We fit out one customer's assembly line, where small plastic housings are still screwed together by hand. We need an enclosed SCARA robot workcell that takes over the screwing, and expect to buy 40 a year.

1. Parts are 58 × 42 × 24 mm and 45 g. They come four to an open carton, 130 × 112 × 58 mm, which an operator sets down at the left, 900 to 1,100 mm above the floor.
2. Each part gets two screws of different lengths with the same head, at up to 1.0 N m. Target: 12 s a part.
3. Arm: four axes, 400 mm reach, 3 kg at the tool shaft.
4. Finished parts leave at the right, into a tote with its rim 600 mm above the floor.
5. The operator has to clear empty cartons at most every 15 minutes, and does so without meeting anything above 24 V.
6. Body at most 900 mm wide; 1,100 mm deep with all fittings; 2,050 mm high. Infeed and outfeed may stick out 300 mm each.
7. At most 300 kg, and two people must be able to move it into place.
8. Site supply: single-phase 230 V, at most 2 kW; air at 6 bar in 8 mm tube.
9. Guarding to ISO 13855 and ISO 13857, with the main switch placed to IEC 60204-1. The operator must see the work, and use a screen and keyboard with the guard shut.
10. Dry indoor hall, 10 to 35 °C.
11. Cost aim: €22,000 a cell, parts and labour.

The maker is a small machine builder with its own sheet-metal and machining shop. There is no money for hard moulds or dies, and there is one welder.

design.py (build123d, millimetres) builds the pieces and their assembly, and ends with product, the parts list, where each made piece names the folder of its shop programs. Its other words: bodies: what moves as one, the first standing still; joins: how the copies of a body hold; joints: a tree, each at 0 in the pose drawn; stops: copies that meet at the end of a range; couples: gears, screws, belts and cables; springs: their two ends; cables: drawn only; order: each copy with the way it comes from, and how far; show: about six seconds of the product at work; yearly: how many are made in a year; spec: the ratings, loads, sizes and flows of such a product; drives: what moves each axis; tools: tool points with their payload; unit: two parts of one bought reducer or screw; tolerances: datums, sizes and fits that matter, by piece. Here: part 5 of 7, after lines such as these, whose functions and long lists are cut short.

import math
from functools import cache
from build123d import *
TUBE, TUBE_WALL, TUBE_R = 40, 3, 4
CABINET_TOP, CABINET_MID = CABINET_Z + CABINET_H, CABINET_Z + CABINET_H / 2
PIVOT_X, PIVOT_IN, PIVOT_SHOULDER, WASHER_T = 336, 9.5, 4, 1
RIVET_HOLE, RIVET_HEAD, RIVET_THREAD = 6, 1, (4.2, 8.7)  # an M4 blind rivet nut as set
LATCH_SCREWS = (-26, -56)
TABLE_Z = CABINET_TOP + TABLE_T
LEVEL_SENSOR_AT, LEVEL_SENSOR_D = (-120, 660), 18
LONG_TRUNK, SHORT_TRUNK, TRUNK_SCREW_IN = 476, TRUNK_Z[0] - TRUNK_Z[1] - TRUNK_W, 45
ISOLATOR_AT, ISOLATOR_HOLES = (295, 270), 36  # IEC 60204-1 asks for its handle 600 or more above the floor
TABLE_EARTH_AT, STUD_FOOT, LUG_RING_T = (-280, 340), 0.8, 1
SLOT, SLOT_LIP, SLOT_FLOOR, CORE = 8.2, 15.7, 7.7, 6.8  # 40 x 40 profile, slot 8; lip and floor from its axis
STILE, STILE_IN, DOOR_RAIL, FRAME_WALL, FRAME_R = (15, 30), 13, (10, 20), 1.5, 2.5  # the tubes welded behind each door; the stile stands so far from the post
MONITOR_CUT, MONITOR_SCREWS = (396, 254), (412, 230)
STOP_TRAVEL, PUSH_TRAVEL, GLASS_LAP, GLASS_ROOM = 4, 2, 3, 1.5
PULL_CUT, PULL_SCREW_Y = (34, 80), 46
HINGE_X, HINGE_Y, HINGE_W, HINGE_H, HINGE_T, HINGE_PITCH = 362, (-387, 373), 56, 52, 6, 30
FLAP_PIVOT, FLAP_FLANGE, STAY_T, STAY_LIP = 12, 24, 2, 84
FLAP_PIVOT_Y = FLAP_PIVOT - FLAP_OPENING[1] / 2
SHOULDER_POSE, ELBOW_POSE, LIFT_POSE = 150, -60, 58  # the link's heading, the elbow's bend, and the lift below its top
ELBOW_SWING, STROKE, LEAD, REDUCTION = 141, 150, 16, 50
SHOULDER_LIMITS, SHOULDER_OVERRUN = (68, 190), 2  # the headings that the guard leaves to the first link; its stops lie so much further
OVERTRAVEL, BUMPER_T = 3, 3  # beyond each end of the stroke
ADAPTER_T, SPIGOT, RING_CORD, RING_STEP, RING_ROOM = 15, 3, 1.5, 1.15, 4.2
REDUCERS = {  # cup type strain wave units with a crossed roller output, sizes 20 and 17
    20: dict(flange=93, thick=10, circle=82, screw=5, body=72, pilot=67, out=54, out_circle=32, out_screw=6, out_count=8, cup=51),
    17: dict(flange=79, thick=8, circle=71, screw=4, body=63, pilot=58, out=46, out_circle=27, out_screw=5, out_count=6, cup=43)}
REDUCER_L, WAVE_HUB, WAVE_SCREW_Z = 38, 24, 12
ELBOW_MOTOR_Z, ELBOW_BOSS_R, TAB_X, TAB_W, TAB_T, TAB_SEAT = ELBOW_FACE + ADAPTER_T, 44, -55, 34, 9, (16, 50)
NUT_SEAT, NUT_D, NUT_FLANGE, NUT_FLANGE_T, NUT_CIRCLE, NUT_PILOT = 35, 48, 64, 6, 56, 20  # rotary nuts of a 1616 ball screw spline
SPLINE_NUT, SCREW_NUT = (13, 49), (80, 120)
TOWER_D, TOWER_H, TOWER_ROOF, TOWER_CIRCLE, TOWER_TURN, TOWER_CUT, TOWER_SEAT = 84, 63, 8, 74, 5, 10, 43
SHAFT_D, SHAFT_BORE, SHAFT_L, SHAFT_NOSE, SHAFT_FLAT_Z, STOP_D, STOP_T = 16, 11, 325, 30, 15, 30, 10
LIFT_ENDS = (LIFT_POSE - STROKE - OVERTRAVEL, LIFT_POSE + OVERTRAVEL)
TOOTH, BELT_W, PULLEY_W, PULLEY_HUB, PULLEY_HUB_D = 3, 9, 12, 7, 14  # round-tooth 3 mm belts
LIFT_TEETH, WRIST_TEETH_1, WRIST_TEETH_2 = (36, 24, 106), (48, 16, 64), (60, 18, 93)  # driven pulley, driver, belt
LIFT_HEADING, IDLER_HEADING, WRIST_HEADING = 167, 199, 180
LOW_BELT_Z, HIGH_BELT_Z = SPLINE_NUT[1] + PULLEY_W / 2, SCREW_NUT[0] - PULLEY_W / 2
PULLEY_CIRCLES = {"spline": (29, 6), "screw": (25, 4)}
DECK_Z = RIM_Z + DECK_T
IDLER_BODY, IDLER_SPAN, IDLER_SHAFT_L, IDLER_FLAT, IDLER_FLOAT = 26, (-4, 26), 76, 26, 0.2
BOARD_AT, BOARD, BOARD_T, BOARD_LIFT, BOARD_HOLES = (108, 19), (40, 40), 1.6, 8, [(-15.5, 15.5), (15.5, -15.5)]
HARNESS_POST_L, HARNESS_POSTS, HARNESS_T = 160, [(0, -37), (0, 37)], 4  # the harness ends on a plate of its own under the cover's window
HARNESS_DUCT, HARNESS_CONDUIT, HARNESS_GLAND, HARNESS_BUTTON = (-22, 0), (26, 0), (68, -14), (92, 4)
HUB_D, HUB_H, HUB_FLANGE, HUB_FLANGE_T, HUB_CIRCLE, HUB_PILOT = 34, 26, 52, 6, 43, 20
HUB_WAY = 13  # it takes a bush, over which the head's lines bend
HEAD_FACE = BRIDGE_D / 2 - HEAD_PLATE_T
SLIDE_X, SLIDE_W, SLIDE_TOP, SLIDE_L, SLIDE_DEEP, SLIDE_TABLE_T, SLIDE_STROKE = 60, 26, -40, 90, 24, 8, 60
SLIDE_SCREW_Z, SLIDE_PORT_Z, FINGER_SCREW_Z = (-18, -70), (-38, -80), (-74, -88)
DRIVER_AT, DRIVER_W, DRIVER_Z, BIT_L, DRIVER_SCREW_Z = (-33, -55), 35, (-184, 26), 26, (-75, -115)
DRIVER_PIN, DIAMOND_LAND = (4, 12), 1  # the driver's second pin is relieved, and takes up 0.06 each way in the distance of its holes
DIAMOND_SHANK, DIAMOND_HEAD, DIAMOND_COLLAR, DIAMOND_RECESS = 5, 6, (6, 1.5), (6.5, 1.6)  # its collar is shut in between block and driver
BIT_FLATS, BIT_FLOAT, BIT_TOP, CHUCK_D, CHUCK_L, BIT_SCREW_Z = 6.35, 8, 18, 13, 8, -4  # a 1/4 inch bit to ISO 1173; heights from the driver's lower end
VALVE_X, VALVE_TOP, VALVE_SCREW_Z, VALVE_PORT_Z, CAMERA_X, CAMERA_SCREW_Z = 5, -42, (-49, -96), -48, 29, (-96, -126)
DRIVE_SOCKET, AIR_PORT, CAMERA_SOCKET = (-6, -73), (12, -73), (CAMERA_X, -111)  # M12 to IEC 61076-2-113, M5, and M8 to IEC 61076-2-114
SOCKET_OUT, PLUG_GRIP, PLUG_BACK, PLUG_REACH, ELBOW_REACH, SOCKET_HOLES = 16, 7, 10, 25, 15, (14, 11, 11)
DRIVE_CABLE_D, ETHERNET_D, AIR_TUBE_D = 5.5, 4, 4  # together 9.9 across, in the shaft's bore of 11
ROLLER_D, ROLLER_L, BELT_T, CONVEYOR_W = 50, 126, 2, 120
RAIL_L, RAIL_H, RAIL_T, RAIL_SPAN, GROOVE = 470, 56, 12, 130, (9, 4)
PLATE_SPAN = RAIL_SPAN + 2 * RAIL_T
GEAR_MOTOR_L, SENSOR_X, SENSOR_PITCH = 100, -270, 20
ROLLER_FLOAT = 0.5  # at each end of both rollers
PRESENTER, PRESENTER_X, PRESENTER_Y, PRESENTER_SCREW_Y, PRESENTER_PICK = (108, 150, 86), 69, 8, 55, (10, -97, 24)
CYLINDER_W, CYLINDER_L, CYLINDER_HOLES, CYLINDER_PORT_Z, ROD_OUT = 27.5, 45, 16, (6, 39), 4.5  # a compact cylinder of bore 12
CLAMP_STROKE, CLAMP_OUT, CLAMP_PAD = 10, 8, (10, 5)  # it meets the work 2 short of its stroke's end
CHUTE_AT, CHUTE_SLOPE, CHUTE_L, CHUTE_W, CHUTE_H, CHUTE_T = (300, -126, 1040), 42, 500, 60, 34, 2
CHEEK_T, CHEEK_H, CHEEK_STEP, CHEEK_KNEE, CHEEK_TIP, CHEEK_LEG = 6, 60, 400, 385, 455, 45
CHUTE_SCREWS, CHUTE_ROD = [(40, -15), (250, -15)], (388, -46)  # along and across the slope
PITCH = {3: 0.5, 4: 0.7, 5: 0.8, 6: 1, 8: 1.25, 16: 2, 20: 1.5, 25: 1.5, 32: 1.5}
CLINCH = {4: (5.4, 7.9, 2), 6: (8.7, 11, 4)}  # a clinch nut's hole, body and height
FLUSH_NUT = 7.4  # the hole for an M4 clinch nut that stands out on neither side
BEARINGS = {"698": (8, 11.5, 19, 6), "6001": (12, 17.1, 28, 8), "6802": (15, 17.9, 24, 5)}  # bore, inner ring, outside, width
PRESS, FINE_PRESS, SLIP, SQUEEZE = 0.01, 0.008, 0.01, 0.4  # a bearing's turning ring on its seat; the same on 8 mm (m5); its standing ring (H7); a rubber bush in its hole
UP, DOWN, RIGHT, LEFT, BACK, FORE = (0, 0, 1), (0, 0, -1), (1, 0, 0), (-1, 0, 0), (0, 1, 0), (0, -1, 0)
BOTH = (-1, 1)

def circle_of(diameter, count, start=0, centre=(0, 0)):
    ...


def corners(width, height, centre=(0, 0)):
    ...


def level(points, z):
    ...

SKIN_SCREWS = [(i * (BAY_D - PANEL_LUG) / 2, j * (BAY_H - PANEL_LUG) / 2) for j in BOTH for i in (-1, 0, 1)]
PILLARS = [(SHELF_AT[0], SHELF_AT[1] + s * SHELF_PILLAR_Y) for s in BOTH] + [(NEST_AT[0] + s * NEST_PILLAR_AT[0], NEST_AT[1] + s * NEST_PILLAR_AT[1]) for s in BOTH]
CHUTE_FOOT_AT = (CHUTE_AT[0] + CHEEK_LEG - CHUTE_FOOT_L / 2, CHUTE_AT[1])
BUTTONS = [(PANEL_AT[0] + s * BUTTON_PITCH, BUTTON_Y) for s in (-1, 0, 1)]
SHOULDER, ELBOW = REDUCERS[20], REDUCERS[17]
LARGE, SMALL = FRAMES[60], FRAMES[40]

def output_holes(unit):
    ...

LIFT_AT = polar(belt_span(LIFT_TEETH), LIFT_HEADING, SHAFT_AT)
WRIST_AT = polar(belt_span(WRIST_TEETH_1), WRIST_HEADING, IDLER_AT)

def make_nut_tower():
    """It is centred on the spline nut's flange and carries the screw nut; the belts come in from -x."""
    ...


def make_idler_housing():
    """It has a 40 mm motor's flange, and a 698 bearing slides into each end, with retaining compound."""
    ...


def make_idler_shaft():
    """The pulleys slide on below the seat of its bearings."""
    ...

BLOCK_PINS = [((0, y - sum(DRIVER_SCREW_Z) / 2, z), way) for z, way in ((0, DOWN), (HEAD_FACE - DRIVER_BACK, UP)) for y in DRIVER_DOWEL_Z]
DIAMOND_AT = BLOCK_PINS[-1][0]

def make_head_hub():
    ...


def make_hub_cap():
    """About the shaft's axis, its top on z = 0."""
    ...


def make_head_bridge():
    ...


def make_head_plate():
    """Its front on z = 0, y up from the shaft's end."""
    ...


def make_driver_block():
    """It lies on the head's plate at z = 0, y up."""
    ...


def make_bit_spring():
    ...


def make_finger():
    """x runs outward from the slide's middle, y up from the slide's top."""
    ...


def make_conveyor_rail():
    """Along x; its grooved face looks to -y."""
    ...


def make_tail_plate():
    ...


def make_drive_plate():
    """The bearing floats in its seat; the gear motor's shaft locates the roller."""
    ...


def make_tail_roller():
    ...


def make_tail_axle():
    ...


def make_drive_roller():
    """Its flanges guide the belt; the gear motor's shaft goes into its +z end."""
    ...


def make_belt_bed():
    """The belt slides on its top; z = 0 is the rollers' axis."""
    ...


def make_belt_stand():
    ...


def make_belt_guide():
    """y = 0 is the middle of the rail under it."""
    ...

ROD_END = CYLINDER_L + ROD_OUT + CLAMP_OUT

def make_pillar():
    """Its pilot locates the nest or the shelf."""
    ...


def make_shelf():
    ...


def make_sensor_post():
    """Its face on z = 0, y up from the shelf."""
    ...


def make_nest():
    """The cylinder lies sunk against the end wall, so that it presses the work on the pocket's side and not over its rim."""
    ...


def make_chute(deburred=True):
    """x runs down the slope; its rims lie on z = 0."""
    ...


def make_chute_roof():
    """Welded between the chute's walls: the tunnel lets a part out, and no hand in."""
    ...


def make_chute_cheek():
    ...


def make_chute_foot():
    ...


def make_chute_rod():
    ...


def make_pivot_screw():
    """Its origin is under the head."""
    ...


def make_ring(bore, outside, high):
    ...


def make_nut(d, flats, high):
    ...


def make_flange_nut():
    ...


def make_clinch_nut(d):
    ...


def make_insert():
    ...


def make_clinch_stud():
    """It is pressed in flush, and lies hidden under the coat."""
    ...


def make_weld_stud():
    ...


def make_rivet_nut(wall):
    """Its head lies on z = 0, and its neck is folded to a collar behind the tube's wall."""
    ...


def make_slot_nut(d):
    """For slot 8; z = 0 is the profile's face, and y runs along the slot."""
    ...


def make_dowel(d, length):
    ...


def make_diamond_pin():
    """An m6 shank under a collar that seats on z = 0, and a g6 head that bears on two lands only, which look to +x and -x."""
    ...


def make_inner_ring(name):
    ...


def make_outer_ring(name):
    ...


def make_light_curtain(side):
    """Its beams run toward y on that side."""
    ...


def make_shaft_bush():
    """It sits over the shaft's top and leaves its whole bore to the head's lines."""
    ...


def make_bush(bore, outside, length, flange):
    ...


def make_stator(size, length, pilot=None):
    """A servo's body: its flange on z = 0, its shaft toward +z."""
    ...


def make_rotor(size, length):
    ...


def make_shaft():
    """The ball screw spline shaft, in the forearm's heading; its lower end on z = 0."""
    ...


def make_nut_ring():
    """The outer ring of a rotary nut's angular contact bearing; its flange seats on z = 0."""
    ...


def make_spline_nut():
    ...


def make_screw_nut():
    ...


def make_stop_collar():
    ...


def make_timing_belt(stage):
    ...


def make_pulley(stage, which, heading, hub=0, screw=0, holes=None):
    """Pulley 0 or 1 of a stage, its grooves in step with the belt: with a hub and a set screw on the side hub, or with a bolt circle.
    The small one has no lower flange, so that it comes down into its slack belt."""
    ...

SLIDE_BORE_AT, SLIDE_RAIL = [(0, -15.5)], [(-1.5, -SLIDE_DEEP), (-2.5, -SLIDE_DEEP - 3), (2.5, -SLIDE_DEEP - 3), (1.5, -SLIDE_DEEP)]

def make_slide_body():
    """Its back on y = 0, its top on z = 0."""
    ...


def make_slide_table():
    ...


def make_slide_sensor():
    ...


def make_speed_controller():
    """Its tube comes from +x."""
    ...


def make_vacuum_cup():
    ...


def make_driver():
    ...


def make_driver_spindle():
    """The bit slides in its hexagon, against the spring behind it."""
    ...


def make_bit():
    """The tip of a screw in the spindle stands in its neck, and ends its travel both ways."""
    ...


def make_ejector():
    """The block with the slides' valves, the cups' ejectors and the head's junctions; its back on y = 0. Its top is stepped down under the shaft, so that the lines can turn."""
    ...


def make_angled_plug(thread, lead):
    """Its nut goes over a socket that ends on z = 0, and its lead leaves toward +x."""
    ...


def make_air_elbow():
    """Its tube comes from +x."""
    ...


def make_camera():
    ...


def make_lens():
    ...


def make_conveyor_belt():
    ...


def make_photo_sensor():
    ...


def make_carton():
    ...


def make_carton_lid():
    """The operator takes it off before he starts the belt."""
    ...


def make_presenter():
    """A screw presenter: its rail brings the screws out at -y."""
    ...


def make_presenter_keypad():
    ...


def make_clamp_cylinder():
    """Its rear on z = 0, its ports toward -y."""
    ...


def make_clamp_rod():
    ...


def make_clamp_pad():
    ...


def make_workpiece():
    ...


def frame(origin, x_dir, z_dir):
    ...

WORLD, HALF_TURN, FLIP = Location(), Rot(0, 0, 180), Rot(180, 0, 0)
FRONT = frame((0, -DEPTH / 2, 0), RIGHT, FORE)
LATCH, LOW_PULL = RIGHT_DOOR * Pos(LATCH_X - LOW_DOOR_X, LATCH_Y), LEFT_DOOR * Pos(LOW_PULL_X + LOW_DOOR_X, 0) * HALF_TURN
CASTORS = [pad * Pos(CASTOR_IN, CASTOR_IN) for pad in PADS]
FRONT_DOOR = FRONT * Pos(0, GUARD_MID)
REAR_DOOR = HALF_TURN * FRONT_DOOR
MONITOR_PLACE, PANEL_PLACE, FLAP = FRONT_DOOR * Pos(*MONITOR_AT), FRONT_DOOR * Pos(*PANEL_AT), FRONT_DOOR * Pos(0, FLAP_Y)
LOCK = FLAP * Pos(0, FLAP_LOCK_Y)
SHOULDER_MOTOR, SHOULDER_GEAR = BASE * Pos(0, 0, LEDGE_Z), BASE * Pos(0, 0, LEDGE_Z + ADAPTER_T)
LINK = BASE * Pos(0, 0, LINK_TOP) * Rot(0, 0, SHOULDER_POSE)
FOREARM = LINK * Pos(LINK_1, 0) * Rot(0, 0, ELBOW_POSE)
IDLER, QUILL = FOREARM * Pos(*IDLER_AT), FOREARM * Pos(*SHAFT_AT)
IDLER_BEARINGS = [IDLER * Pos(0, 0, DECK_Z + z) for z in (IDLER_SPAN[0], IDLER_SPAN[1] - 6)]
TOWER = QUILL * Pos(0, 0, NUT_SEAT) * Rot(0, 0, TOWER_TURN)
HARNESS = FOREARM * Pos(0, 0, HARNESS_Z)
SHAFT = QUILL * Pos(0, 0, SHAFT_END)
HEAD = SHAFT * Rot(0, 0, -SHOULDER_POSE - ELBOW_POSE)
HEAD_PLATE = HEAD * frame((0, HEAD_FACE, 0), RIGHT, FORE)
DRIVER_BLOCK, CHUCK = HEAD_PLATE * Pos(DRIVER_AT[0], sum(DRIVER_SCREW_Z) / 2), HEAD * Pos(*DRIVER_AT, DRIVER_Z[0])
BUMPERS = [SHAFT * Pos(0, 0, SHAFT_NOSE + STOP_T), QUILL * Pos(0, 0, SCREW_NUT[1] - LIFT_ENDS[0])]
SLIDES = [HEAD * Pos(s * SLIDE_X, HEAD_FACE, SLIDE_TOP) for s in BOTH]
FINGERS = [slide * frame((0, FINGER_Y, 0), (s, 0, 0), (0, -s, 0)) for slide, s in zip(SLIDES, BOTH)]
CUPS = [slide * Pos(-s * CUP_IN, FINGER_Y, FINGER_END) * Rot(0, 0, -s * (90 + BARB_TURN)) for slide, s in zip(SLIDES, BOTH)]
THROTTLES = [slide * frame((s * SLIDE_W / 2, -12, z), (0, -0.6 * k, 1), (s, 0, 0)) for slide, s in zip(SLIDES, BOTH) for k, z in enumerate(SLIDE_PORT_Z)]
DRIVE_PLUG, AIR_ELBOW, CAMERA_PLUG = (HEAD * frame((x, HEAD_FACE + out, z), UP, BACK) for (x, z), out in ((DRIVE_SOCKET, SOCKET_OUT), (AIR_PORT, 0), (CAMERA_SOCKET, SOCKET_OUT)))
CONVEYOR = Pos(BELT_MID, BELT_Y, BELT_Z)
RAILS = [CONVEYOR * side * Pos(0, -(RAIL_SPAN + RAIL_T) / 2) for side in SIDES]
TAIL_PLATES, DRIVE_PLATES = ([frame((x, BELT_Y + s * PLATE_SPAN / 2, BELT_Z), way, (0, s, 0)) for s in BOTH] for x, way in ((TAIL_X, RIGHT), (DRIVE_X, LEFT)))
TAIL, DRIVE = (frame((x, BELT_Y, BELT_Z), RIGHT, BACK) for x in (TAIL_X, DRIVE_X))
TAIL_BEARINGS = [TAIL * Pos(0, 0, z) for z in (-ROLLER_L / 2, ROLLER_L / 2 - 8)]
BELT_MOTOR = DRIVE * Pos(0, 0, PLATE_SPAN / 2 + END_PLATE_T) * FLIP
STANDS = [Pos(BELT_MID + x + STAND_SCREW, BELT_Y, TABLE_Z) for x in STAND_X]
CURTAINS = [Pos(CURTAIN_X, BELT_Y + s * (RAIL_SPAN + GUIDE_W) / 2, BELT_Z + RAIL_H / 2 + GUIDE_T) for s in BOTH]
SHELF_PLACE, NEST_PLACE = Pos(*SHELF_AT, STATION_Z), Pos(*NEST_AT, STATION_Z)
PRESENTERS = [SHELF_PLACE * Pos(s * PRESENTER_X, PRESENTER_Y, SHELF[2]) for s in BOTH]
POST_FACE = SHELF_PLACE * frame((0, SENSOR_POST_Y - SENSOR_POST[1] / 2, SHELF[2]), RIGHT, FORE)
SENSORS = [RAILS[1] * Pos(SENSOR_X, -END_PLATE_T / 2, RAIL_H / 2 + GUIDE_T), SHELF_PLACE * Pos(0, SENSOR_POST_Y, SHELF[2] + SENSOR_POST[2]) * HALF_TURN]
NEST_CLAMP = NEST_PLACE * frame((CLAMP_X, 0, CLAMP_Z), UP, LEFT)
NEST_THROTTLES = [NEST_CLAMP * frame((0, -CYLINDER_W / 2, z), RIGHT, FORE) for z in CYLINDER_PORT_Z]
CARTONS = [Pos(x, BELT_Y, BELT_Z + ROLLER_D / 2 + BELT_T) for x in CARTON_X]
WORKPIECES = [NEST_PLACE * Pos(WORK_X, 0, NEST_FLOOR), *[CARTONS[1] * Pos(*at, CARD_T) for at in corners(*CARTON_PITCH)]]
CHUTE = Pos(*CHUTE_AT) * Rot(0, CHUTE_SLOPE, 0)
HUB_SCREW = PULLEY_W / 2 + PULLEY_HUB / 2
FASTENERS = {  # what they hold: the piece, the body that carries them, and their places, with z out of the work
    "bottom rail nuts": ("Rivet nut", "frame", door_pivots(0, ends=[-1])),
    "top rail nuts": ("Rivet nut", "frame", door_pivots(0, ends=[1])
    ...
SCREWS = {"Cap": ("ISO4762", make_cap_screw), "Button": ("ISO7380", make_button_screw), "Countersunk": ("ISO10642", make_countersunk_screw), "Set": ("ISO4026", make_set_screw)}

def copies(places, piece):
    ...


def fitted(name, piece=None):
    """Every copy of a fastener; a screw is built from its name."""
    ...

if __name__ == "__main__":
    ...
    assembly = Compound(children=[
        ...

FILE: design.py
        QUILL * Pos(0, 0, HIGH_BELT_Z) * Rot(0, 0, LIFT_HEADING) * make_timing_belt(LIFT_TEETH),  # Lift belt-1
        FOREARM * Pos(*WRIST_AT, HIGH_BELT_Z) * make_pulley(WRIST_TEETH_1, 1, WRIST_HEADING, 1, -1),  # Wrist pulley-1
        IDLER * Pos(0, 0, HIGH_BELT_Z) * make_pulley(WRIST_TEETH_1, 0, WRIST_HEADING, -1, 1),  # Large idler pulley-1
        IDLER * Pos(0, 0, HIGH_BELT_Z) * Rot(0, 0, WRIST_HEADING) * make_timing_belt(WRIST_TEETH_1),  # First wrist belt-1
        IDLER * Pos(0, 0, LOW_BELT_Z) * make_pulley(WRIST_TEETH_2, 1, IDLER_HEADING, -1, 1),  # Small idler pulley-1
        QUILL * Pos(0, 0, LOW_BELT_Z) * make_pulley(WRIST_TEETH_2, 0, IDLER_HEADING, holes=PULLEY_CIRCLES["spline"]),  # Spline pulley-1
        QUILL * Pos(0, 0, LOW_BELT_Z) * Rot(0, 0, IDLER_HEADING) * make_timing_belt(WRIST_TEETH_2),  # Second wrist belt-1
        IDLER * Pos(0, 0, DECK_Z) * make_idler_housing(),  # Idler housing-1
        IDLER * Pos(0, 0, DECK_Z + IDLER_SPAN[1]) * make_idler_shaft(),  # Idler shaft-1
        IDLER * Pos(0, 0, SCREW_NUT[0]) * make_ring(8.2, 11, DECK_Z + IDLER_SPAN[0] - SCREW_NUT[0]),  # Idler spacer-1
        IDLER_BEARINGS[0] * Pos(0, 0, BEARINGS["698"][3]) * make_ring(8.2, 11, IDLER_SPAN[1] - IDLER_SPAN[0] - 2 * BEARINGS["698"][3]),  # Idler sleeve-1
        *copies(IDLER_BEARINGS, make_inner_ring("698")),  # Idler inner ring
        *copies(IDLER_BEARINGS, make_outer_ring("698")),  # Idler outer ring
        TOWER * make_nut_tower(),  # Nut tower-1
        *copies([QUILL * Pos(0, 0, NUT_SEAT), TOWER * Pos(0, 0, TOWER_H)], make_nut_ring()),  # Nut bearing ring
        QUILL * make_spline_nut(),  # Spline nut-1
        QUILL * make_screw_nut(),  # Screw nut-1
        SHAFT * make_shaft(),  # Shaft-1
        *copies([BUMPERS[0] * Pos(0, 0, -STOP_T), BUMPERS[1] * Pos(0, 0, BUMPER_T)], make_stop_collar()),  # Stop collar
        *copies(BUMPERS, make_ring(SHAFT_D - SQUEEZE, STOP_D, BUMPER_T)),  # Bumper
        HEAD * make_head_hub(),  # Head hub-1
        HEAD * Pos(0, 0, -HUB_FLANGE_T - 3) * FLIP * make_bush(SHAFT_BORE, HUB_WAY + SQUEEZE, HUB_FLANGE_T + 3, 17),  # Hub bush-1
        HEAD * Pos(0, 0, HUB_H) * make_hub_cap(),  # Hub cap-1
        SHAFT * Pos(0, 0, SHAFT_L) * make_shaft_bush(),  # Cable bush-1
        HEAD * Pos(0, 0, -HUB_FLANGE_T) * make_head_bridge(),  # Head bridge-1
        HEAD_PLATE * make_head_plate(),  # Head plate-1
        DRIVER_BLOCK * make_driver_block(),  # Driver block-1

        *copies([DRIVER_BLOCK * Pos(*mouth) * Pos(0, 0, -DRIVER_PIN[1] / 2) for mouth, _ in BLOCK_PINS[:-1]], make_dowel(*DRIVER_PIN)),  # Driver dowel
        DRIVER_BLOCK * Pos(*DIAMOND_AT) * Pos(0, 0, -DIAMOND_RECESS[1]) * make_diamond_pin(),  # Diamond pin-1
        HEAD * Pos(*DRIVER_AT) * make_driver(),  # Driver-1
        HEAD * Pos(*DRIVER_AT) * make_driver_spindle(),  # Driver spindle-1
        CHUCK * make_bit(),  # Bit-1
        CHUCK * Pos(0, 0, BIT_TOP) * make_bit_spring(),  # Bit spring-1
        HEAD * Pos(VALVE_X, HEAD_FACE) * make_ejector(),  # Ejector-1
        HEAD * Pos(CAMERA_X, HEAD_FACE) * make_camera(),  # Camera-1
        HEAD * Pos(CAMERA_X, HEAD_FACE - 16, -138) * make_lens(),  # Lens-1
        DRIVE_PLUG * make_angled_plug(12, DRIVE_CABLE_D),  # Drive plug-1
        CAMERA_PLUG * make_angled_plug(8, ETHERNET_D),  # Camera plug-1
        AIR_ELBOW * make_air_elbow(),  # Air elbow-1
        *copies(SLIDES, make_slide_body()),  # Slide body
        *copies(SLIDES, make_slide_table()),  # Slide table
        *copies([SLIDES[0] * Pos(0, -28) * HALF_TURN, SLIDES[1]], make_slide_sensor()),  # Slide sensor
        *copies(THROTTLES + NEST_THROTTLES, make_speed_controller()),  # Speed controller
        *copies(FINGERS, make_finger()),  # Finger
        *copies(CUPS, make_vacuum_cup()),  # Vacuum cup
        *copies(RAILS, make_conveyor_rail()),  # Conveyor rail
        CONVEYOR * make_belt_bed(),  # Belt bed-1
        *copies(TAIL_PLATES, make_tail_plate()),  # Tail plate
        *copies(DRIVE_PLATES, make_drive_plate()),  # Drive plate
        TAIL * make_tail_roller(),  # Tail roller-1
        TAIL * make_tail_axle(),  # Tail axle-1
        *copies([plate * FLIP * Pos(0, 0, ROLLER_FLOAT) for plate in TAIL_PLATES], make_ring(12.2, 16, (PLATE_SPAN - ROLLER_L) / 2 - ROLLER_FLOAT)),  # Axle spacer
        *copies(TAIL_BEARINGS, make_inner_ring("6001")),  # Tail inner ring
        *copies(TAIL_BEARINGS, make_outer_ring("6001")),  # Tail outer ring
        DRIVE * make_drive_roller(),  # Drive roller-1
        *copies(DRIVE_PLATES, make_inner_ring("6802")),  # Drive inner ring
        *copies(DRIVE_PLATES, make_outer_ring("6802")),  # Drive outer ring
        BELT_MOTOR * make_stator(40, GEAR_MOTOR_L, 20.9),  # Gear motor-1
        BELT_MOTOR * make_rotor(40, GEAR_MOTOR_L),  # Gear motor shaft-1
        CONVEYOR * make_conveyor_belt(),  # Conveyor belt-1
        *copies([rail * Pos(0, 0, RAIL_H / 2) for rail in RAILS], make_belt_guide()),  # Belt guide
        *copies(STANDS, make_belt_stand()),  # Belt stand
        *copies(SENSORS, make_photo_sensor()),  # Photo sensor
        CURTAINS[0] * make_light_curtain(1),  # Curtain sender-1
        CURTAINS[1] * make_light_curtain(-1),  # Curtain receiver-1
        *copies(CARTONS, make_carton()),  # Carton
        CARTONS[0] * make_carton_lid(),  # Carton lid-1
        *copies([Pos(*at, TABLE_Z) for at in PILLARS], make_pillar()),  # Pillar
        SHELF_PLACE * make_shelf(),  # Shelf-1
        *copies(PRESENTERS, make_presenter()),  # Screw presenter
        *copies(PRESENTERS, make_presenter_keypad()),  # Presenter keypad
        POST_FACE * make_sensor_post(),  # Sensor post-1
        NEST_PLACE * make_nest(),  # Nest-1
        NEST_CLAMP * make_clamp_cylinder(),  # Nest cylinder-1
        NEST_CLAMP * make_clamp_rod(),  # Nest cylinder rod-1
        NEST_CLAMP * Pos(0, 0, ROD_END) * make_clamp_pad(),  # Clamp pad-1
        *copies(WORKPIECES, make_workpiece()),  # Workpiece
        CHUTE * make_chute(),  # Chute-1
        CHUTE * make_chute_roof(),  # Chute roof-1
        *copies([Pos(*CHUTE_AT) * frame((0, s * (CHUTE_W + CHEEK_T) / 2, 0), RIGHT, FORE) for s in BOTH], make_chute_cheek()),  # Chute cheek
        Pos(*CHUTE_FOOT_AT, TABLE_Z) * make_chute_foot(),  # Chute foot-1
        CHUTE * frame((CHUTE_ROD[0], 0, CHUTE_ROD[1]), RIGHT, BACK) * make_chute_rod(),  # Chute rod-1
        *fitted("Clinch stud", make_clinch_stud()),  # Clinch stud
        *fitted("Weld stud", make_weld_stud()),  # Weld stud
        *fitted("Rivet nut", make_rivet_nut(TUBE_WALL)),  # Rivet nut
        *fitted("Stile rivet nut", make_rivet_nut(FRAME_WALL)),  # Stile rivet nut
        *fitted("Earth lug", make_ring(4.3, 9, LUG_RING_T)),  # Earth lug
        *fitted("Flange nut", make_flange_nut()),  # Flange nut
        *fitted("Clinch nut M4", make_clinch_nut(4)),  # Clinch nut M4
        *fitted("Clinch nut M6", make_clinch_nut(6)),  # Clinch nut M6
        *fitted("Flush nut", make_ring(4, FLUSH_NUT + 0.08, CHUTE_T)),  # Flush nut
        *fitted("Pivot nut", make_nut(5, 8, 4.7)),  # Pivot nut
        *fitted("Slot nut M4", make_slot_nut(4)),  # Slot nut M4
        *fitted("Slot nut M6", make_slot_nut(6)),  # Slot nut M6
        *fitted("Insert", make_insert()),  # Insert
        *fitted("Pivot screw", make_pivot_screw()),  # Pivot screw
        *fitted("Pivot sleeve", make_ring(4.2, 6, PIVOT_SHOULDER - RIVET_HEAD)),  # Pivot sleeve
        *fitted("Thrust washer", make_ring(6.2, 10, WASHER_T)),  # Thrust washer
        *fitted("Board spacer", make_ring(3.2, 6, BOARD_LIFT)),  # Board spacer
        *fitted("Button screw M3x6"),  # Button screw M3x6
        *fitted("Button screw M3x8"),  # Button screw M3x8
        *fitted("Button screw M4x6"),  # Button screw M4x6
        *fitted("Button screw M4x8"),  # Button screw M4x8
        *fitted("Button screw M4x12"),  # Button screw M4x12
        *fitted("Button screw M4x16"),  # Button screw M4x16
        *fitted("Button screw M4x40"),  # Button screw M4x40
        *fitted("Button screw M5x10"),  # Button screw M5x10
        *fitted("Button screw M8x16"),  # Button screw M8x16
        *fitted("Button screw M8x20"),  # Button screw M8x20
        *fitted("Cap screw M3x10"),  # Cap screw M3x10
        *fitted("Cap screw M3x14"),  # Cap screw M3x14
        *fitted("Cap screw M3x20"),  # Cap screw M3x20
        *fitted("Cap screw M3x40"),  # Cap screw M3x40
        *fitted("Cap screw M4x6"),  # Cap screw M4x6
        *fitted("Cap screw M4x10"),  # Cap screw M4x10
        *fitted("Cap screw M4x12"),  # Cap screw M4x12
        *fitted("Cap screw M4x14"),  # Cap screw M4x14
        *fitted("Cap screw M4x16"),  # Cap screw M4x16
        *fitted("Cap screw M4x20"),  # Cap screw M4x20
        *fitted("Cap screw M4x25"),  # Cap screw M4x25
        *fitted("Cap screw M4x45"),  # Cap screw M4x45
        *fitted("Cap screw M4x50"),  # Cap screw M4x50
        *fitted("Cap screw M4x70"),  # Cap screw M4x70
        *fitted("Cap screw M5x14"),  # Cap screw M5x14
        *fitted("Cap screw M5x16"),  # Cap screw M5x16
        *fitted("Cap screw M5x20"),  # Cap screw M5x20
        *fitted("Cap screw M5x25"),  # Cap screw M5x25
        *fitted("Cap screw M5x35"),  # Cap screw M5x35
        *fitted("Cap screw M6x8"),  # Cap screw M6x8
        *fitted("Cap screw M6x12"),  # Cap screw M6x12
        *fitted("Cap screw M6x16"),  # Cap screw M6x16
        *fitted("Cap screw M6x25"),  # Cap screw M6x25
        *fitted("Cap screw M6x30"),  # Cap screw M6x30
        *fitted("Cap screw M8x20"),  # Cap screw M8x20
        *fitted("Cap screw M8x25"),  # Cap screw M8x25
        *fitted("Cap screw M8x30"),  # Cap screw M8x30
        *fitted("Cap screw M8x40"),  # Cap screw M8x40
        *fitted("Countersunk screw M4x20"),  # Countersunk screw M4x20
        *fitted("Countersunk screw M5x12"),  # Countersunk screw M5x12
        *fitted("Countersunk screw M6x12"),  # Countersunk screw M6x12
        *fitted("Countersunk screw M6x16"),  # Countersunk screw M6x16
        *fitted("Countersunk screw M8x25"),  # Countersunk screw M8x25
        *fitted("Set screw M3x4"),  # Set screw M3x4
        *fitted("Set screw M4x5"),  # Set screw M4x5
        *fitted("Set screw M6x8"),  # Set screw M6x8
    ])


# ================================================================ the pieces
CABINET_GREY, DARK_GREY, ARM_WHITE, BLACK, SILVER = "#d3d8da paint", "#4a5254 paint", "#d2d4cc paint", "black plastic", "aluminium"
STEEL, SHEET, STAINLESS, ALLOY, SECTION, CASTING = "mild steel S235", "steel DC01", "stainless steel 304", "aluminium 6061-T6", "aluminium 6063-T6", "aluminium A356"
MADE = {
    (STEEL, CABINET_GREY): ["Leg", "Cross rail", "Side rail", "Corner pad", "Table lug", "Panel lug", "Centre bar", "Door stile", "Armature rest", "Door rail", "Lead bracket", "Riser foot", "Riser column", "Riser top"],
    (SHEET, CABINET_GREY): ["Side skin", "Back skin", "Cabinet floor", "Bin wall", "Carton hopper", "Left door", "Right door", "Front door", "Rear door", "Flap", "Flap stay", "Flap box"],
    (SHEET, DARK_GREY): ["Riser cover", "Chute", "Chute roof"],
    (SHEET, ARM_WHITE): ["Base plate"],
    ("galvanised steel DX51D", "zinc steel"): ["Backplate"],
    (STEEL, "zinc steel"): ["Belt stand", "Clamp ring"],
    (STAINLESS, "stainless steel"): ["Belt bed", "Conduit bracket"],
    ("steel C45", "blackened steel"): ["Idler shaft", "Tail axle"],
    (ALLOY, DARK_GREY): ["Table", "Roof"],
    (ALLOY, ARM_WHITE): ["Link cap"],
    (ALLOY, SILVER): ["Motor flange", "Motor deck", "Idler housing", "Nut tower", "Harness plate", "Head hub", "Hub cap", "Head bridge", "Head plate", "Driver block", "Finger", "Tail plate", "Drive plate",
                      "Tail roller", "Drive roller", "Pillar", "Shelf", "Sensor post", "Nest", "Chute cheek", "Chute foot", "Chute rod"],
    (SECTION, SILVER): ["Guard post", "Guard cross rail", "Guard side rail", "Mullion", "Mid rail", "Conveyor rail"],
    (CASTING, ARM_WHITE): ["Base", "First link", "Forearm"],
    ("PA12", ARM_WHITE): ["Forearm cover"],
    ("PVC", BLACK): ["Post strip", "Cross strip", "Side strip", "Low strip", "Middle strip", "High strip"],
    ("PC", "clear"): ["Infeed pane", "Sill pane", "Front pane", "Outfeed pane", "Low pane", "High pane", "Front window", "Rear window"],
    ("acetal (POM)", "white plastic"): ["Belt guide"],
    ("FR4", "green plastic"): ["Brake board"],
    ("spring steel", "steel"): ["Bit spring"],
}


def xyz(point):
    return [round(v, 4) + 0 for v in Vector(point)]


def threads(points, way, size, depth, male=False, pitch=None):
    return [{"male": male, "d": size, "pitch": pitch or PITCH[size], "from": xyz(p), "to": xyz(Vector(p) - Vector(way) * depth)} for p in points]


def stem(size, top, length, pitch=None):
    return threads([(0, 0, top)], UP, size, length, True, pitch)


def sold(name, material, finish, grams, screwed=None, **more):
    return {"bought": name, "material": material, "finish": finish, "grams": grams, **({"threads": screwed} if screwed else {}), **more}


def ring_nut(name, size, high, grams, pitch=1.5):
    return sold(name, "brass", "nickel", grams, threads([(0, 0, high)], UP, size, high, pitch=pitch))


def servo(joint, name, grams):
    stator, rotor, encoder = grams
    return {f"{joint} stator": sold(name, "steel", "black paint", stator), f"{joint} rotor": sold(name, "steel", "steel", rotor), f"{joint} encoder": sold(name, "PBT-GF30", BLACK, encoder)}


def reducer(joint, size, grams):
    name, unit = f"strain wave reducer size {size}, {REDUCTION}:1, with crossed roller output", REDUCERS[size]
    screwed = {"wave generator": threads([(0, WAVE_HUB / 2, WAVE_SCREW_Z)], BACK, 4, 5), "output": threads(level(output_holes(unit), REDUCER_L), UP, unit["out_screw"], 13)}
    return {f"{joint} {part}": sold(name, "alloy steel 42CrMo4", "steel", g, screwed.get(part)) for part, g in zip(("wave generator", "circular spline", "bearing ring", "flexspline", "output"), grams)}


def pulley(teeth, grams, hub=0, screw=0):
    return sold(f"timing pulley 3M, {teeth} teeth, 9 mm belt", "aluminium", SILVER, grams, hub and threads([(screw * PULLEY_HUB_D / 2, 0, hub * HUB_SCREW)], (screw, 0, 0), 3, 3))


def timing_belt(stage):
    return sold(f"timing belt {stage[2] * TOOTH}-3M-9", "rubber CR", "black rubber", round(stage[2] / 15), flexible=True)


PULL_NAME, LATCH_NAME, LOCK_NAME, HINGE_NAME = "recessed door pull 53 x 106", "swing handle cabinet latch with lock", "cam lock 19 mm", "die-cast profile hinge 56 x 52"
MONITOR_NAME, PANEL_NAME = "panel monitor 17 inch, 24 V 25 W", "touch panel 7 inch, 24 V 8 W"
STOP_NAME, ISOLATOR_NAME = "emergency stop 22 mm, two break contacts, 24 V 3 A", "main isolator switch, two poles, 230 V 20 A"
PUSH_NAME, RELEASE_NAME = "metal push button 22 mm with return spring, 24 V 2 A", "push button 12 mm with return spring, 24 V 2 A"
SCREW_SPLINE, SLIDE_NAME = "ball screw spline 16 x 16 with two rotary nuts", "air cylinder with slide table and 24 V position sensor, bore 12, stroke 60, 6 bar"
DRIVER_NAME, BELT_MOTOR_NAME, CLAMP_NAME = "servo screwdriver with floating 1/4 inch bit holder and its own drive, 48 V 100 W, 1.2 Nm", "brushless gear motor 24 V 25 W, 50:1", "compact air cylinder with 24 V position sensor, bore 12, stroke 10, 6 bar"
PRESENTER_NAME, CAMERA_NAME, CASTOR_NAME = "screw presenter M2 to M5, 24 V 6 W", "camera 5 MP with 12 mm lens, 24 V 3 W", "plate castor 60 mm, 150 kg"
LIFT_SERVO = "AC servo motor 100 W 200 V 0.32 Nm with 24 V holding brake and absolute encoder"
BOUGHT = {
    "Levelling foot": sold("levelling foot M16, 80 mm pad", "steel", "chrome", 420, stem(16, 120, 88)),
    "Foot nut": {"bought": "ISO4032 M16"},
    "Castor fork": sold(CASTOR_NAME, "steel", "zinc steel", 430),
    "Castor wheel": sold(CASTOR_NAME, "PA6", BLACK, 95),
    "Pull frame": sold(PULL_NAME, "zinc", "chrome", 95, threads([(0, s * PULL_SCREW_Y, 0) for s in BOTH], DOWN, 3, 5.3)),
    "Pull pocket": sold(PULL_NAME, "ABS", BLACK, 10),
    "Latch housing": sold(LATCH_NAME, "zinc", "chrome", 120, threads([(0, y, 0) for y in LATCH_SCREWS], DOWN, 4, 7.8)),
    "Latch handle": sold(LATCH_NAME, "zinc", "chrome", 55),
    "Latch cam": sold(LATCH_NAME, "steel", "zinc steel", 25),
    "Door catch": sold("magnetic door catch, 40 N", "PA6", BLACK, 18),
    "Guard catch": sold("magnetic door stop for slotted profile, 25 N", "zinc", "black paint", 62),
    "Level sensor": sold("diffuse photoelectric sensor M18 x 1, 300 mm, 24 V", "PBT-GF30", BLACK, 24, stem(LEVEL_SENSOR_D, 0, 10, 1)),
    "Level sensor nut": ring_nut("lock nut M18 x 1", LEVEL_SENSOR_D, 4, 8, 1),
    "Guard lock": sold("magnetic guard lock with two safety outputs, 500 N, 24 V 6 W", "aluminium", "black paint", 320),
    "Armature": sold("armature plate for a magnetic guard lock", "steel", "zinc steel", 77),
    **{f"Curtain {end}": sold(f"safety light curtain {end}, type 4, 14 mm resolution, 24 V 2 W", "aluminium", "yellow paint", 45) for end in ("sender", "receiver")},
    "Carton bin": sold("waste bin 47 l", "PP", "grey plastic", 1250),
    "DIN rail": sold("DIN rail TS35 x 7.5", "steel", "zinc steel", 150),
    **{f"{kind} trunking{part}": sold(f"slotted wiring trunking 40 x 60 with lid, {length} long", "PVC", "grey plastic", round(length * per_mm))
       for kind, length in (("Long", LONG_TRUNK), ("Short", SHORT_TRUNK)) for part, per_mm in (("", 0.21), (" lid", 0.1))},
    "Breaker": sold("residual current circuit breaker C16, 30 mA, 230 V 16 A", "PA6", "white plastic", 220),
    "Mains filter": sold("mains filter 230 V 16 A", "steel", "zinc steel", 350),
    "Contactor": sold("contactor, three poles and a mirror contact, 230 V 18 A, 24 V coil", "PA6", "grey plastic", 380),
    "Safety relay": sold("safety relay, two channels, with instant and delayed contacts, 24 V 3 W", "PA6", "yellow plastic", 200),
    "Circuit protector": sold("electronic fuse, four channels, 24 V 4 A", "PA6", "grey plastic", 150),
    "Power supply": sold("power supply 230 V to 24 V 10 A", "aluminium", SILVER, 1000),
    "PLC": sold("PLC with 16 inputs, 16 outputs and Ethernet, 24 V 12 W", "PC-ABS", "dark grey plastic", 600),
    "Belt controller": sold("brushless motor driver 24 V 3 A", "PC-ABS", "dark grey plastic", 180),
    "Terminal row": sold("row of two-tier terminals, 4 mm2, with earth terminals", "PA6", "grey plastic", 300),
    "Valve island": sold("valve island, two 5/2 solenoid valves, 24 V 1 W", "aluminium", SILVER, 520),
    "Robot controller": sold("robot controller with four servo drives, 48 V tool supply and safety-rated zone and speed monitoring, 230 V 1200 W", "steel", "dark grey paint", 9500),
    "Computer": sold("fanless industrial computer, 24 V 60 W", "aluminium", "black paint", 2800),
    "Fan": sold("fan 120 mm, 24 V 4 W", "PBT-GF30", BLACK, 160),
    "Fan filter": sold("fan guard with filter mat, 120 mm", "ABS", BLACK, 45),
    "Isolator": sold(ISOLATOR_NAME, "PA6", "grey plastic", 130, threads(level(corners(ISOLATOR_HOLES, ISOLATOR_HOLES), 0), UP, 4, 12)),
    "Isolator knob": sold(ISOLATOR_NAME, "PA6", "red plastic", 25),
    "Air set": sold("air filter regulator with shut-off and 24 V solenoid dump valve, 6 bar", "aluminium", SILVER, 380, threads([(s * 14, 0, 0) for s in BOTH], DOWN, 4, 10)),
    "Cable gland": sold("cable gland M16 x 1.5", "PA6", BLACK, 8, stem(16, 0, 9, 1.5)),
    "Signal gland": sold("low cable gland M16 x 1.5", "brass", "black paint", 16, stem(16, 0, 9, 1.5)),
    "Power gland": sold("low cable gland M20 x 1.5", "brass", "black paint", 22, stem(20, 0, 9)),
    "Power gland nut": ring_nut("lock nut M20 x 1.5", 20, 5, 8),
    "Table grommet": sold("cable grommet for a 30 mm hole", "rubber NBR", "black rubber", 5),
    "Wall grommet": sold("cable grommet for a 10 mm hole", "rubber NBR", "black rubber", 0.3),
    "Door conduit fitting": sold("swivel conduit fitting M20 x 1.5, with a cable clamp", "PA6", BLACK, 10, stem(20, 0, 9)),
    "Cable bush": sold("end bush for a 16 mm tube", "rubber NBR", "black rubber", 1.8),
    "Hub bush": sold("cable bush for a 13 mm hole", "rubber NBR", "black rubber", 0.6),
    "Bumper": sold("rubber buffer ring 16 x 30 x 3", "rubber NBR", "black rubber", 2),
    "Port grommet": sold("frame grommet for a 54 x 38 opening", "rubber NBR", "black rubber", 3),
    "Gland nut": ring_nut("lock nut M16 x 1.5", 16, 5, 7),
    "Post leaf": sold(HINGE_NAME, "zinc", "chrome", 68),
    "Door leaf": sold(HINGE_NAME, "zinc", "chrome", 55),
    "Monitor case": sold(MONITOR_NAME, "aluminium", "#35393c paint", 2700, threads(level(corners(*MONITOR_SCREWS), 0), DOWN, 4, 7.3)),
    "Monitor frame": sold(MONITOR_NAME, "ABS", "#cfd0ca plastic", 90),
    "Monitor screen": sold(MONITOR_NAME, "glass", "#686e7a plastic", 210),
    "Touch panel case": sold(PANEL_NAME, "ABS", "#414c4e plastic", 540),
    "Touch panel screen": sold(PANEL_NAME, "glass", "#c8cbc9 plastic", 42),
    "Panel clamp": sold("panel mounting clip", "PA6", BLACK, 3),
    "Stop button": sold(STOP_NAME, "PA6", BLACK, 12),
    "Stop mushroom": sold(STOP_NAME, "PA6", "#b0202c plastic", 12),
    "Stop contacts": sold(STOP_NAME, "PA6", BLACK, 40),
    "Stop disc": sold("emergency stop backing disc 52 mm", "PC", "#e8872a plastic", 2),
    "Push button": sold(PUSH_NAME, "stainless steel", "chrome", 32, stem(22, 0, 14, 1)),
    "Push button cap": sold(PUSH_NAME, "stainless steel", "chrome", 8),
    "Legend plate": sold("legend plate for 22 mm controls", "ABS", "#27356e plastic", 1),
    "Button nut": ring_nut("ring nut M22 x 1", 22, 3, 4, 1),
    "Lock barrel": sold(LOCK_NAME, "zinc", "chrome", 18, stem(19, 0, 10, 1)),
    "Lock plug": sold(LOCK_NAME, "zinc", "chrome", 11),
    "Lock cam": sold(LOCK_NAME, "steel", "zinc steel", 8),
    "Lock nut": ring_nut("ring nut M19 x 1", 19, 3, 3, 1),
    "Dowel": {"bought": "ISO2338 6x20"},
    "Driver dowel": {"bought": "ISO2338 4x12"},
    "Diamond pin": sold("diamond locating pin with collar, shank 4 m6 x 5, head 4 g6 x 6, hardened and ground", "steel", "steel", 1.2),
    "Stop pin": {"bought": "ISO2338 10x40", "finish": "blackened steel"},
    "Harness post": sold("hexagon spacer bolt M5 x 160, male and female", "aluminium", SILVER, 37, stem(5, 0, 7) + threads([(0, 0, HARNESS_POST_L)], UP, 5, 12)),
    "Encoder battery": sold("encoder backup battery 3.6 V in its holder", "ABS", BLACK, 22, threads([(s * 22, 0, 0) for s in BOTH], UP, 3, 7)),
    "Stop sleeve": sold("spacer sleeve 8.4 x 14 x 20", "steel", "zinc steel", 15),
    "Duct fitting": sold("swivel conduit fitting M25 x 1.5", "PA6", BLACK, 26, stem(25, 0, 9)),
    "Duct nut": ring_nut("lock nut M25 x 1.5", 25, 5, 16),
    "Conduit fitting": sold("swivel conduit fitting M32 x 1.5", "PA6", BLACK, 52, stem(32, 0, 9)),
    "Conduit nut": ring_nut("lock nut M32 x 1.5", 32, 5, 19),
    **servo("Shoulder", "AC servo motor 400 W 200 V 1.27 Nm with shaft seal and absolute encoder", (880, 330, 70)),
    **servo("Elbow", "AC servo motor 200 W 200 V 0.64 Nm with shaft seal and absolute encoder", (590, 240, 70)),
    **servo("Lift", LIFT_SERVO, (310, 100, 35)),
    **servo("Wrist", "AC servo motor 100 W 200 V 0.32 Nm with absolute encoder", (310, 100, 35)),
    "Lift brake": sold(LIFT_SERVO, "steel", "black paint", 190),
    **reducer("Shoulder", 20, (120, 370, 300, 70, 230)),
    **reducer("Elbow", 17, (90, 230, 250, 50, 170)),
    "Shoulder O-ring": {"bought": f"ORING {SHOULDER['pilot']}x{RING_CORD}"},
    "Elbow O-ring": {"bought": f"ORING {ELBOW['pilot']}x{RING_CORD}"},
    "Motor O-ring": {"bought": f"ORING {LARGE['pilot']}x{RING_CORD}"},
    "Release button": sold(RELEASE_NAME, "stainless steel", "chrome", 8, stem(12, 0, 10, 1)),
    "Release button cap": sold(RELEASE_NAME, "stainless steel", "chrome", 2),
    "Release nut": ring_nut("ring nut M12 x 1", 12, 2.5, 1, 1),
    "Lift pulley": pulley(LIFT_TEETH[1], 14, 1, -1),
    "Screw pulley": pulley(LIFT_TEETH[0], 18),
    "Wrist pulley": pulley(WRIST_TEETH_1[1], 7, 1, -1),
    "Large idler pulley": pulley(WRIST_TEETH_1[0], 52, -1, 1),
    "Small idler pulley": pulley(WRIST_TEETH_2[1], 8, -1, 1),
    "Spline pulley": pulley(WRIST_TEETH_2[0], 70),
    "Lift belt": timing_belt(LIFT_TEETH),
    "First wrist belt": timing_belt(WRIST_TEETH_1),
    "Second wrist belt": timing_belt(WRIST_TEETH_2),
    "Idler spacer": sold("spacer sleeve 8.2 x 11 x 8", "steel", "steel", 3),
    "Idler sleeve": sold("spacer sleeve 8.2 x 11 x 18", "steel", "steel", 6),
    **{f"{where} {ring} ring": {"bought": f"BEARING {size}"} for where, size in (("Idler", "698"), ("Tail", "6001"), ("Drive", "6802")) for ring in ("inner", "outer")},
    "Nut bearing ring": sold(SCREW_SPLINE, "bearing steel 100Cr6", "steel", 170),
    "Spline nut": sold(SCREW_SPLINE, "bearing steel 100Cr6", "steel", 230, threads(level(circle_of(*PULLEY_CIRCLES["spline"]), SPLINE_NUT[1]), UP, 3, 10)),
    "Screw nut": sold(SCREW_SPLINE, "bearing steel 100Cr6", "steel", 240, threads(level(circle_of(*PULLEY_CIRCLES["screw"]), SCREW_NUT[0]), DOWN, 3, 10)),
    "Shaft": sold(SCREW_SPLINE, "hardened shaft steel", "steel", 250),
    "Stop collar": sold("slit clamp collar 16 x 30 x 10", "steel", "steel", 38),
    "Driver": sold(DRIVER_NAME, "aluminium", "#23252e paint", 430, threads([(0, DRIVER_W / 2, z) for z in DRIVER_SCREW_Z], BACK, 4, 9)),
    "Driver spindle": sold(DRIVER_NAME, "steel", "steel", 90, threads([(0, CHUCK_D / 2, DRIVER_Z[0] + BIT_SCREW_Z)], BACK, 3, 3.3)),
    "Bit": sold("magnetic screwdriver bit, 1/4 inch hexagon with a long neck", "tool steel", "steel", 8),
    "Ejector": sold("valve block with two 5/2 solenoid valves, two vacuum ejectors and fieldbus junction, 24 V 4 W", "aluminium", SILVER, 130, threads([(0, 0, z) for z in VALVE_SCREW_Z], BACK, 4, 10)
                    + threads([(AIR_PORT[0] - VALVE_X, 0, AIR_PORT[1])], BACK, 5, 5.5) + threads([(DRIVE_SOCKET[0] - VALVE_X, SOCKET_OUT, DRIVE_SOCKET[1])], BACK, 12, PLUG_GRIP, True, 1)),
    "Drive plug": sold("angled plug M12, Y-coded, for field wiring, 50 V 6 A", "PA6", BLACK, 16, threads([(0, 0, 0)], UP, 12, PLUG_GRIP, pitch=1)),
    "Camera plug": sold("angled plug M8, D-coded, for field wiring", "PA6", BLACK, 9, threads([(0, 0, 0)], UP, 8, PLUG_GRIP, pitch=1)),
    "Air elbow": sold("long push-in elbow M5, for 4 mm tube", "PBT-GF30", BLACK, 6, stem(5, 0, 4)),
    "Camera": sold(CAMERA_NAME, "aluminium", "#14261e paint", 85, threads([(0, 0, z) for z in CAMERA_SCREW_Z], BACK, 4, 10) + threads([(0, SOCKET_OUT, CAMERA_SOCKET[1])], BACK, 8, PLUG_GRIP, True, 1)),
    "Lens": sold(CAMERA_NAME, "aluminium", SILVER, 30),
    "Slide body": sold(SLIDE_NAME, "aluminium", SILVER, 140, threads([(0, 0, z) for z in SLIDE_SCREW_Z], BACK, 4, 9)
                       + [t for s in BOTH for t in threads([(s * SLIDE_W / 2, -12, z) for z in SLIDE_PORT_Z], (s, 0, 0), 5, 5.5)]),
    "Slide table": sold(SLIDE_NAME, "aluminium", SILVER, 70, threads([(0, -SLIDE_DEEP - SLIDE_TABLE_T, z) for z in FINGER_SCREW_Z], FORE, 4, 7.3)),
    "Slide sensor": sold(SLIDE_NAME, "PA6", BLACK, 6),
    "Speed controller": sold("elbow speed controller M5, for 4 mm tube", "PBT-GF30", BLACK, 6, stem(5, 0, 4)),
    "Vacuum cup": sold("bellows vacuum cup 14 mm, M5", "rubber NBR", "black rubber", 5, stem(5, 6, 6)),
    "Axle spacer": sold("spacer sleeve 12.2 x 16 x 13.5", "steel", "zinc steel", 9),
    "Gear motor": sold(BELT_MOTOR_NAME, "aluminium", "black paint", 520),
    "Gear motor shaft": sold(BELT_MOTOR_NAME, "steel", "steel", 160),
    "Conveyor belt": sold("endless flat belt 120 x 2", "PVC", "#4f5a5c plastic", 340, flexible=True),
    "Photo sensor": sold("photoelectric sensor, 24 V", "PBT-GF30", BLACK, 12),
    "Carton": sold("carton for four parts", "card", "#80602c paint", 60, prop=True, inside="#453c33 paint"),
    "Carton lid": sold("carton lid", "card", "#5a4c42 paint", 20, prop=True),
    "Screw presenter": sold(PRESENTER_NAME, "steel", "#d8dad6 paint", 1900, threads([(0, s * PRESENTER_SCREW_Y, 0) for s in BOTH], DOWN, 5, 10)),
    "Presenter keypad": sold(PRESENTER_NAME, "PC", "#27356e plastic", 4),
    "Nest cylinder": sold(CLAMP_NAME, "aluminium", SILVER, 80, threads(level(corners(CYLINDER_HOLES, CYLINDER_HOLES), 0), DOWN, 4, 8) + threads([(0, -CYLINDER_W / 2, z) for z in CYLINDER_PORT_Z], FORE, 5, 4.5)),
    "Nest cylinder rod": sold(CLAMP_NAME, "stainless steel", "steel", 14, threads([(0, 0, ROD_END)], UP, 3, 8)),
    "Clamp pad": sold("pressure pad 10 x 5 with M3 stud", "PA6", BLACK, 0.5, stem(3, 0, 5)),
    "Workpiece": sold("housing to be screwed", "ABS", "dark grey plastic", 45, prop=True),
    "Clinch stud": {"bought": "STUD M4x12", "finish": CABINET_GREY},
    "Weld stud": sold("earthing weld stud M4 x 8 with 10 mm flange", "steel", "steel", 1.2, stem(4, 8, 8 - STUD_FOOT)),
    **{name: sold("blind rivet nut M4, flat head, sheet 0.5-3, steel", "steel", "zinc steel", 1.4, threads([(0, 0, -RIVET_THREAD[0])], UP, 4, RIVET_THREAD[1] - RIVET_THREAD[0]), set=True)
       for name in ("Rivet nut", "Stile rivet nut")},
    "Earth lug": sold("ring terminal M4, 2.5 mm2", "copper", "tin", 0.45),

    "Flange nut": sold("flange nut M4", "steel", "zinc steel", 1.3, threads([(0, 0, 4.6)], UP, 4, 4.6)),
    **{f"Clinch nut M{d}": {"bought": f"CLINCH M{d}"} for d in CLINCH},
    "Pivot nut": {"bought": "ISO4032 M5"},
    "Flush nut": sold("flush clinch nut M4 for 2 mm sheet", "stainless steel", "stainless steel", 0.5, threads([(0, 0, CHUTE_T)], UP, 4, CHUTE_T)),
    **{f"Slot nut M{d}": sold(f"slot nut 8, M{d}", "steel", "zinc steel", 8, threads([(0, 0, SLOT_LIP - TUBE / 2 + 2)], UP, d, 6.5)) for d in (4, 6)},
    "Insert": {"bought": "INSERT M4x8"},
    "Pivot screw": sold("shoulder screw 6 x 4, M5", "steel", "blackened steel", 4, stem(5, -PIVOT_SHOULDER, 8)),
    "Pivot sleeve": sold("spacer sleeve 4.2 x 6 x 3", "steel", "zinc steel", 0.35),
    "Thrust washer": sold("nylon thrust washer 6.2 x 10 x 1", "PA6", "white plastic", 0.06),
    "Board spacer": sold("nylon spacer 3.2 x 6 x 8", "PA6", "white plastic", 0.2),
    **{name: {"bought": f"{SCREWS[name.split()[0]][0]} {name.split()[2]}", "finish": "blackened steel" if name.split()[0] in ("Cap", "Set") else "stainless steel"}
       for name, _, _ in FASTENERS.values() if name.split()[0] in SCREWS},
}


# ================================================================ bodies and joints
def named(*names):
    """Copies by name: a name alone is its first copy, and (name, 2, 3) its second and third."""
    return [copy for n in names for copy in ([f"{n}-1"] if isinstance(n, str) else [f"{n[0]}-{k}" for k in n[1:]])]


def motor(joint):
    return [f"{joint} stator", f"{joint} rotor", f"{joint} encoder"]


MOVING = {
    "left door": named("Left door", "Pull frame", "Pull pocket", "Armature rest", ("Armature", 3)),
    "right door": named("Right door", "Latch housing"),
    "latch": named("Latch handle", "Latch cam"),
    "front door": named("Front door", "Front window", ("Door leaf", 1, 2), ("Pull frame", 2), ("Pull pocket", 2), "Monitor case", "Monitor frame", "Monitor screen", "Touch panel case", "Touch panel screen",
                        ("Panel clamp", 1, 2, 3, 4), "Stop button", "Stop disc", "Stop contacts", ("Push button", 1, 2), ("Legend plate", 1, 2), ("Button nut", 1, 2), ("Flap stay", 1, 2), "Flap box", "Armature",
                        "Door stile", ("Door rail", 1, 2, 3), "Lead bracket", ("Door conduit fitting", 2), ("Power gland nut", 2)),
    "stop": named("Stop mushroom"),
    "start": named("Push button cap"),
    "reset": named(("Push button cap", 2)),
    "brake release": named("Release button cap"),
    "flap": named("Flap", "Lock barrel", "Lock nut"),
    "flap lock": named("Lock plug", "Lock cam"),
    "rear door": named("Rear door", "Rear window", ("Door leaf", 3, 4), ("Pull frame", 3), ("Pull pocket", 3), ("Armature", 2), ("Door stile", 2), ("Door rail", 4, 5, 6)),
    "shoulder rotor": named("Shoulder rotor", "Shoulder wave generator"),
    "first link": named("First link", "Link cap", "Stop pin", "Shoulder flexspline", "Shoulder output", "Elbow flexspline", "Elbow output"),
    "elbow rotor": named("Elbow rotor", "Elbow wave generator"),
    "forearm": named("Forearm", "Forearm cover", ("Harness post", 1, 2), "Harness plate", "Elbow bearing ring", "Elbow circular spline", "Elbow O-ring", ("Motor O-ring", 2), "Elbow stator", "Elbow encoder", "Release button", "Release nut", "Motor deck", ("Clamp ring", 1, 2, 3),
                     "Brake board", "Lift stator", "Lift brake", "Lift encoder", "Wrist stator", "Wrist encoder", "Lift belt", "First wrist belt", "Second wrist belt", "Idler housing", ("Idler outer ring", 1, 2),
                     "Nut tower", ("Nut bearing ring", 1, 2), ("Cable gland", 3), ("Gland nut", 3), ("Duct fitting", 2), "Duct nut", ("Conduit fitting", 2), ("Conduit nut", 2)),
    "lift rotor": named("Lift rotor", "Lift pulley"),
    "wrist rotor": named("Wrist rotor", "Wrist pulley"),
    "idler": named("Idler shaft", "Idler spacer", "Idler sleeve", "Large idler pulley", "Small idler pulley", ("Idler inner ring", 1, 2)),
    "screw nut": named("Screw nut", "Screw pulley"),
    "spline nut": named("Spline nut", "Spline pulley"),
    "shaft": named("Shaft", ("Stop collar", 1, 2), ("Bumper", 1, 2), "Cable bush", "Head hub", "Hub bush", "Hub cap", "Head bridge", "Head plate", "Driver block", ("Driver dowel", 1, 2, 3), "Diamond pin", "Driver", "Ejector", "Camera", "Lens", ("Slide body", 1, 2), ("Slide sensor", 1, 2), ("Speed controller", 1, 2, 3, 4),
                   "Drive plug", "Camera plug", "Air elbow"),
    "left slide": named("Slide table", "Finger", "Vacuum cup"),
    "right slide": named(("Slide table", 2), ("Finger", 2), ("Vacuum cup", 2)),
    "spindle": named("Driver spindle", "Bit spring"),
    "bit": named("Bit"),
    "drive roller": named("Drive roller", "Gear motor shaft", ("Drive inner ring", 1, 2)),
    "tail roller": named("Tail roller", ("Tail outer ring", 1, 2)),
    "nest clamp": named("Nest cylinder rod", "Clamp pad"),
    **{f"castor {k}": named(("Castor wheel", k)) for k in (1, 2, 3, 4)},
}


def spot(place, *point):
    return (place * Pos(*point)).position


def turn(place, way):
    return spot(place, *way) - place.position


def joint(name, kind, parent, place, point=(0, 0, 0), axis=UP, moves=None, **more):
    return {"name": name, "type": kind, "on": parent, "moves": moves or name, "at": xyz(spot(place, *point)), "axis": xyz(turn(place, axis)), **more}


# The shoulder's stops keep the first link and the elbow 20 clear of pane and monitor. Elbow and lift have the arm's own travel; the controller's zone monitoring keeps
# the head off guard and stations and KEEP_OUT from the light curtain, and holds the lift to its 150 stroke
JOINTS = [
    joint("shoulder", "hinge", "frame", LINK, moves="first link", range=[heading - SHOULDER_POSE for heading in SHOULDER_LIMITS]),
    joint("elbow", "hinge", "first link", FOREARM, moves="forearm", range=[-ELBOW_POSE - ELBOW_SWING, ELBOW_SWING - ELBOW_POSE]),
    joint("wrist", "hinge", "forearm", QUILL, (0, 0, NUT_SEAT), moves="spline nut", range=[-360, 360]),
    joint("lift", "slide", "spline nut", QUILL, (0, 0, NUT_SEAT), moves="shaft", range=list(LIFT_ENDS)),
    joint("shoulder rotor", "hinge", "frame", SHOULDER_MOTOR),
    joint("elbow rotor", "hinge", "forearm", FOREARM, (0, 0, ELBOW_MOTOR_Z)),
    joint("screw nut", "hinge", "forearm", TOWER, (0, 0, TOWER_H)),
    joint("lift rotor", "hinge", "forearm", FOREARM, (*LIFT_AT, DECK_Z)),
    joint("idler", "hinge", "forearm", IDLER, (0, 0, DECK_Z)),
    joint("wrist rotor", "hinge", "forearm", FOREARM, (*WRIST_AT, DECK_Z)),
    *[joint(f"{side} slide", "slide", "shaft", slide, (*SLIDE_BORE_AT[0], -SLIDE_L / 2), DOWN, range=[0, SLIDE_STROKE]) for side, slide in zip(("left", "right"), SLIDES)],
    joint("spindle", "hinge", "shaft", HEAD, (*DRIVER_AT, DRIVER_Z[0]), DOWN),
    joint("bit", "slide", "spindle", CHUCK, (0, 0, BIT_TOP / 2), range=[0, BIT_FLOAT]),
    joint("belt", "hinge", "frame", DRIVE, moves="drive roller"),
    joint("tail roller", "hinge", "frame", TAIL),
    joint("nest clamp", "slide", "frame", NEST_CLAMP, (0, 0, CYLINDER_L), DOWN, range=[0, CLAMP_OUT]),  # with no work in the nest it runs on to the end of its stroke
    joint("left door", "hinge", "frame", FRONT, (-PIVOT_X, CABINET_MID, -PIVOT_IN), FORE, range=[0, 140], holds_by=named("Door catch", "Left door")),
    joint("right door", "hinge", "frame", FRONT, (PIVOT_X, CABINET_MID, -PIVOT_IN), BACK, range=[0, 140], after={"latch": 90}, holds_by=named("Latch cam", "Centre bar")),
    joint("latch", "hinge", "right door", LATCH, holds_by=named("Latch housing", "Latch handle")),  # stops inside it leave a quarter turn
    *[joint(name, "hinge", "frame", door, (HINGE_X, 0, HINGE_T), BACK, range=[0, 180], holds_by=named(("Guard catch", 2 * k), ("Door stile", k))) for k, name, door in ((1, "front door", FRONT_DOOR), (2, "rear door", REAR_DOOR))],
    joint("flap", "hinge", "front door", FLAP, (0, FLAP_PIVOT_Y, -FLAP_PIVOT), RIGHT, range=[0, 90], after={"flap lock": 90}, holds_by=named("Lock cam", "Front door")),
    joint("flap lock", "hinge", "flap", LOCK, holds_by=named("Lock barrel", "Lock plug")),  # stops inside it leave a quarter turn
    joint("stop", "slide", "front door", FRONT_DOOR, (*BUTTONS[1], 5), DOWN, range=[0, STOP_TRAVEL], holds_by=named("Stop button", "Stop mushroom")),
    # The three push buttons keep no setting: the spring inside each returns its cap
    *[joint(name, "slide", "front door", FRONT_DOOR, (*at, 0), DOWN, range=[0, PUSH_TRAVEL], holds_by=named(("Push button", k), ("Push button cap", k))) for k, name, at in zip((1, 2), ("start", "reset"), BUTTONS[::2])],
    joint("brake release", "slide", "forearm", HARNESS, (*HARNESS_BUTTON, -2), DOWN, range=[0, PUSH_TRAVEL], holds_by=named("Release button", "Release button cap")),
    *[joint(f"castor {1 + k}", "hinge", "frame", castor, (20, 0, -54), BACK) for k, castor in enumerate(CASTORS)],
]


def joined(kind, copy, *others):
    return [[copy, other, kind] for other in named(*others)]


JOINS = [
    *joined("weld", "Leg-1", ("Cross rail", 1, 2), ("Side rail", 3, 4), ("Corner pad", 1)),
    *joined("weld", "Leg-2", ("Cross rail", 3, 4), ("Side rail", 3, 4), ("Corner pad", 4), "Back skin"),
    *joined("weld", "Leg-3", ("Cross rail", 1, 2), ("Side rail", 1, 2), ("Corner pad", 2)),
    *joined("weld", "Leg-4", ("Cross rail", 3, 4), ("Side rail", 1, 2), ("Corner pad", 3), "Back skin"),
    *joined("weld", "Cross rail-1", ("Corner pad", 1, 2), "Cabinet floor", "Centre bar"),
    *joined("weld", "Cross rail-2", ("Table lug", 1, 3), "Centre bar"),
    *joined("weld", "Cross rail-3", ("Corner pad", 3, 4), "Cabinet floor"),
    *joined("weld", "Cross rail-4", ("Table lug", 2, 4)),
    *joined("weld", "Side rail-1", ("Corner pad", 2, 3), "Cabinet floor"),
    *joined("weld", "Side rail-2", ("Table lug", 3, 4)),
    *joined("weld", "Side rail-3", ("Corner pad", 1, 4), "Cabinet floor"),
    *joined("weld", "Side rail-4", ("Table lug", 1, 2)),
    *[[f"Side rail-{1 + k // 3}", f"Panel lug-{1 + k}", "weld"] for k in range(2 * len(SKIN_SCREWS))],
    *joined("weld", "Chute-1", "Chute roof"),
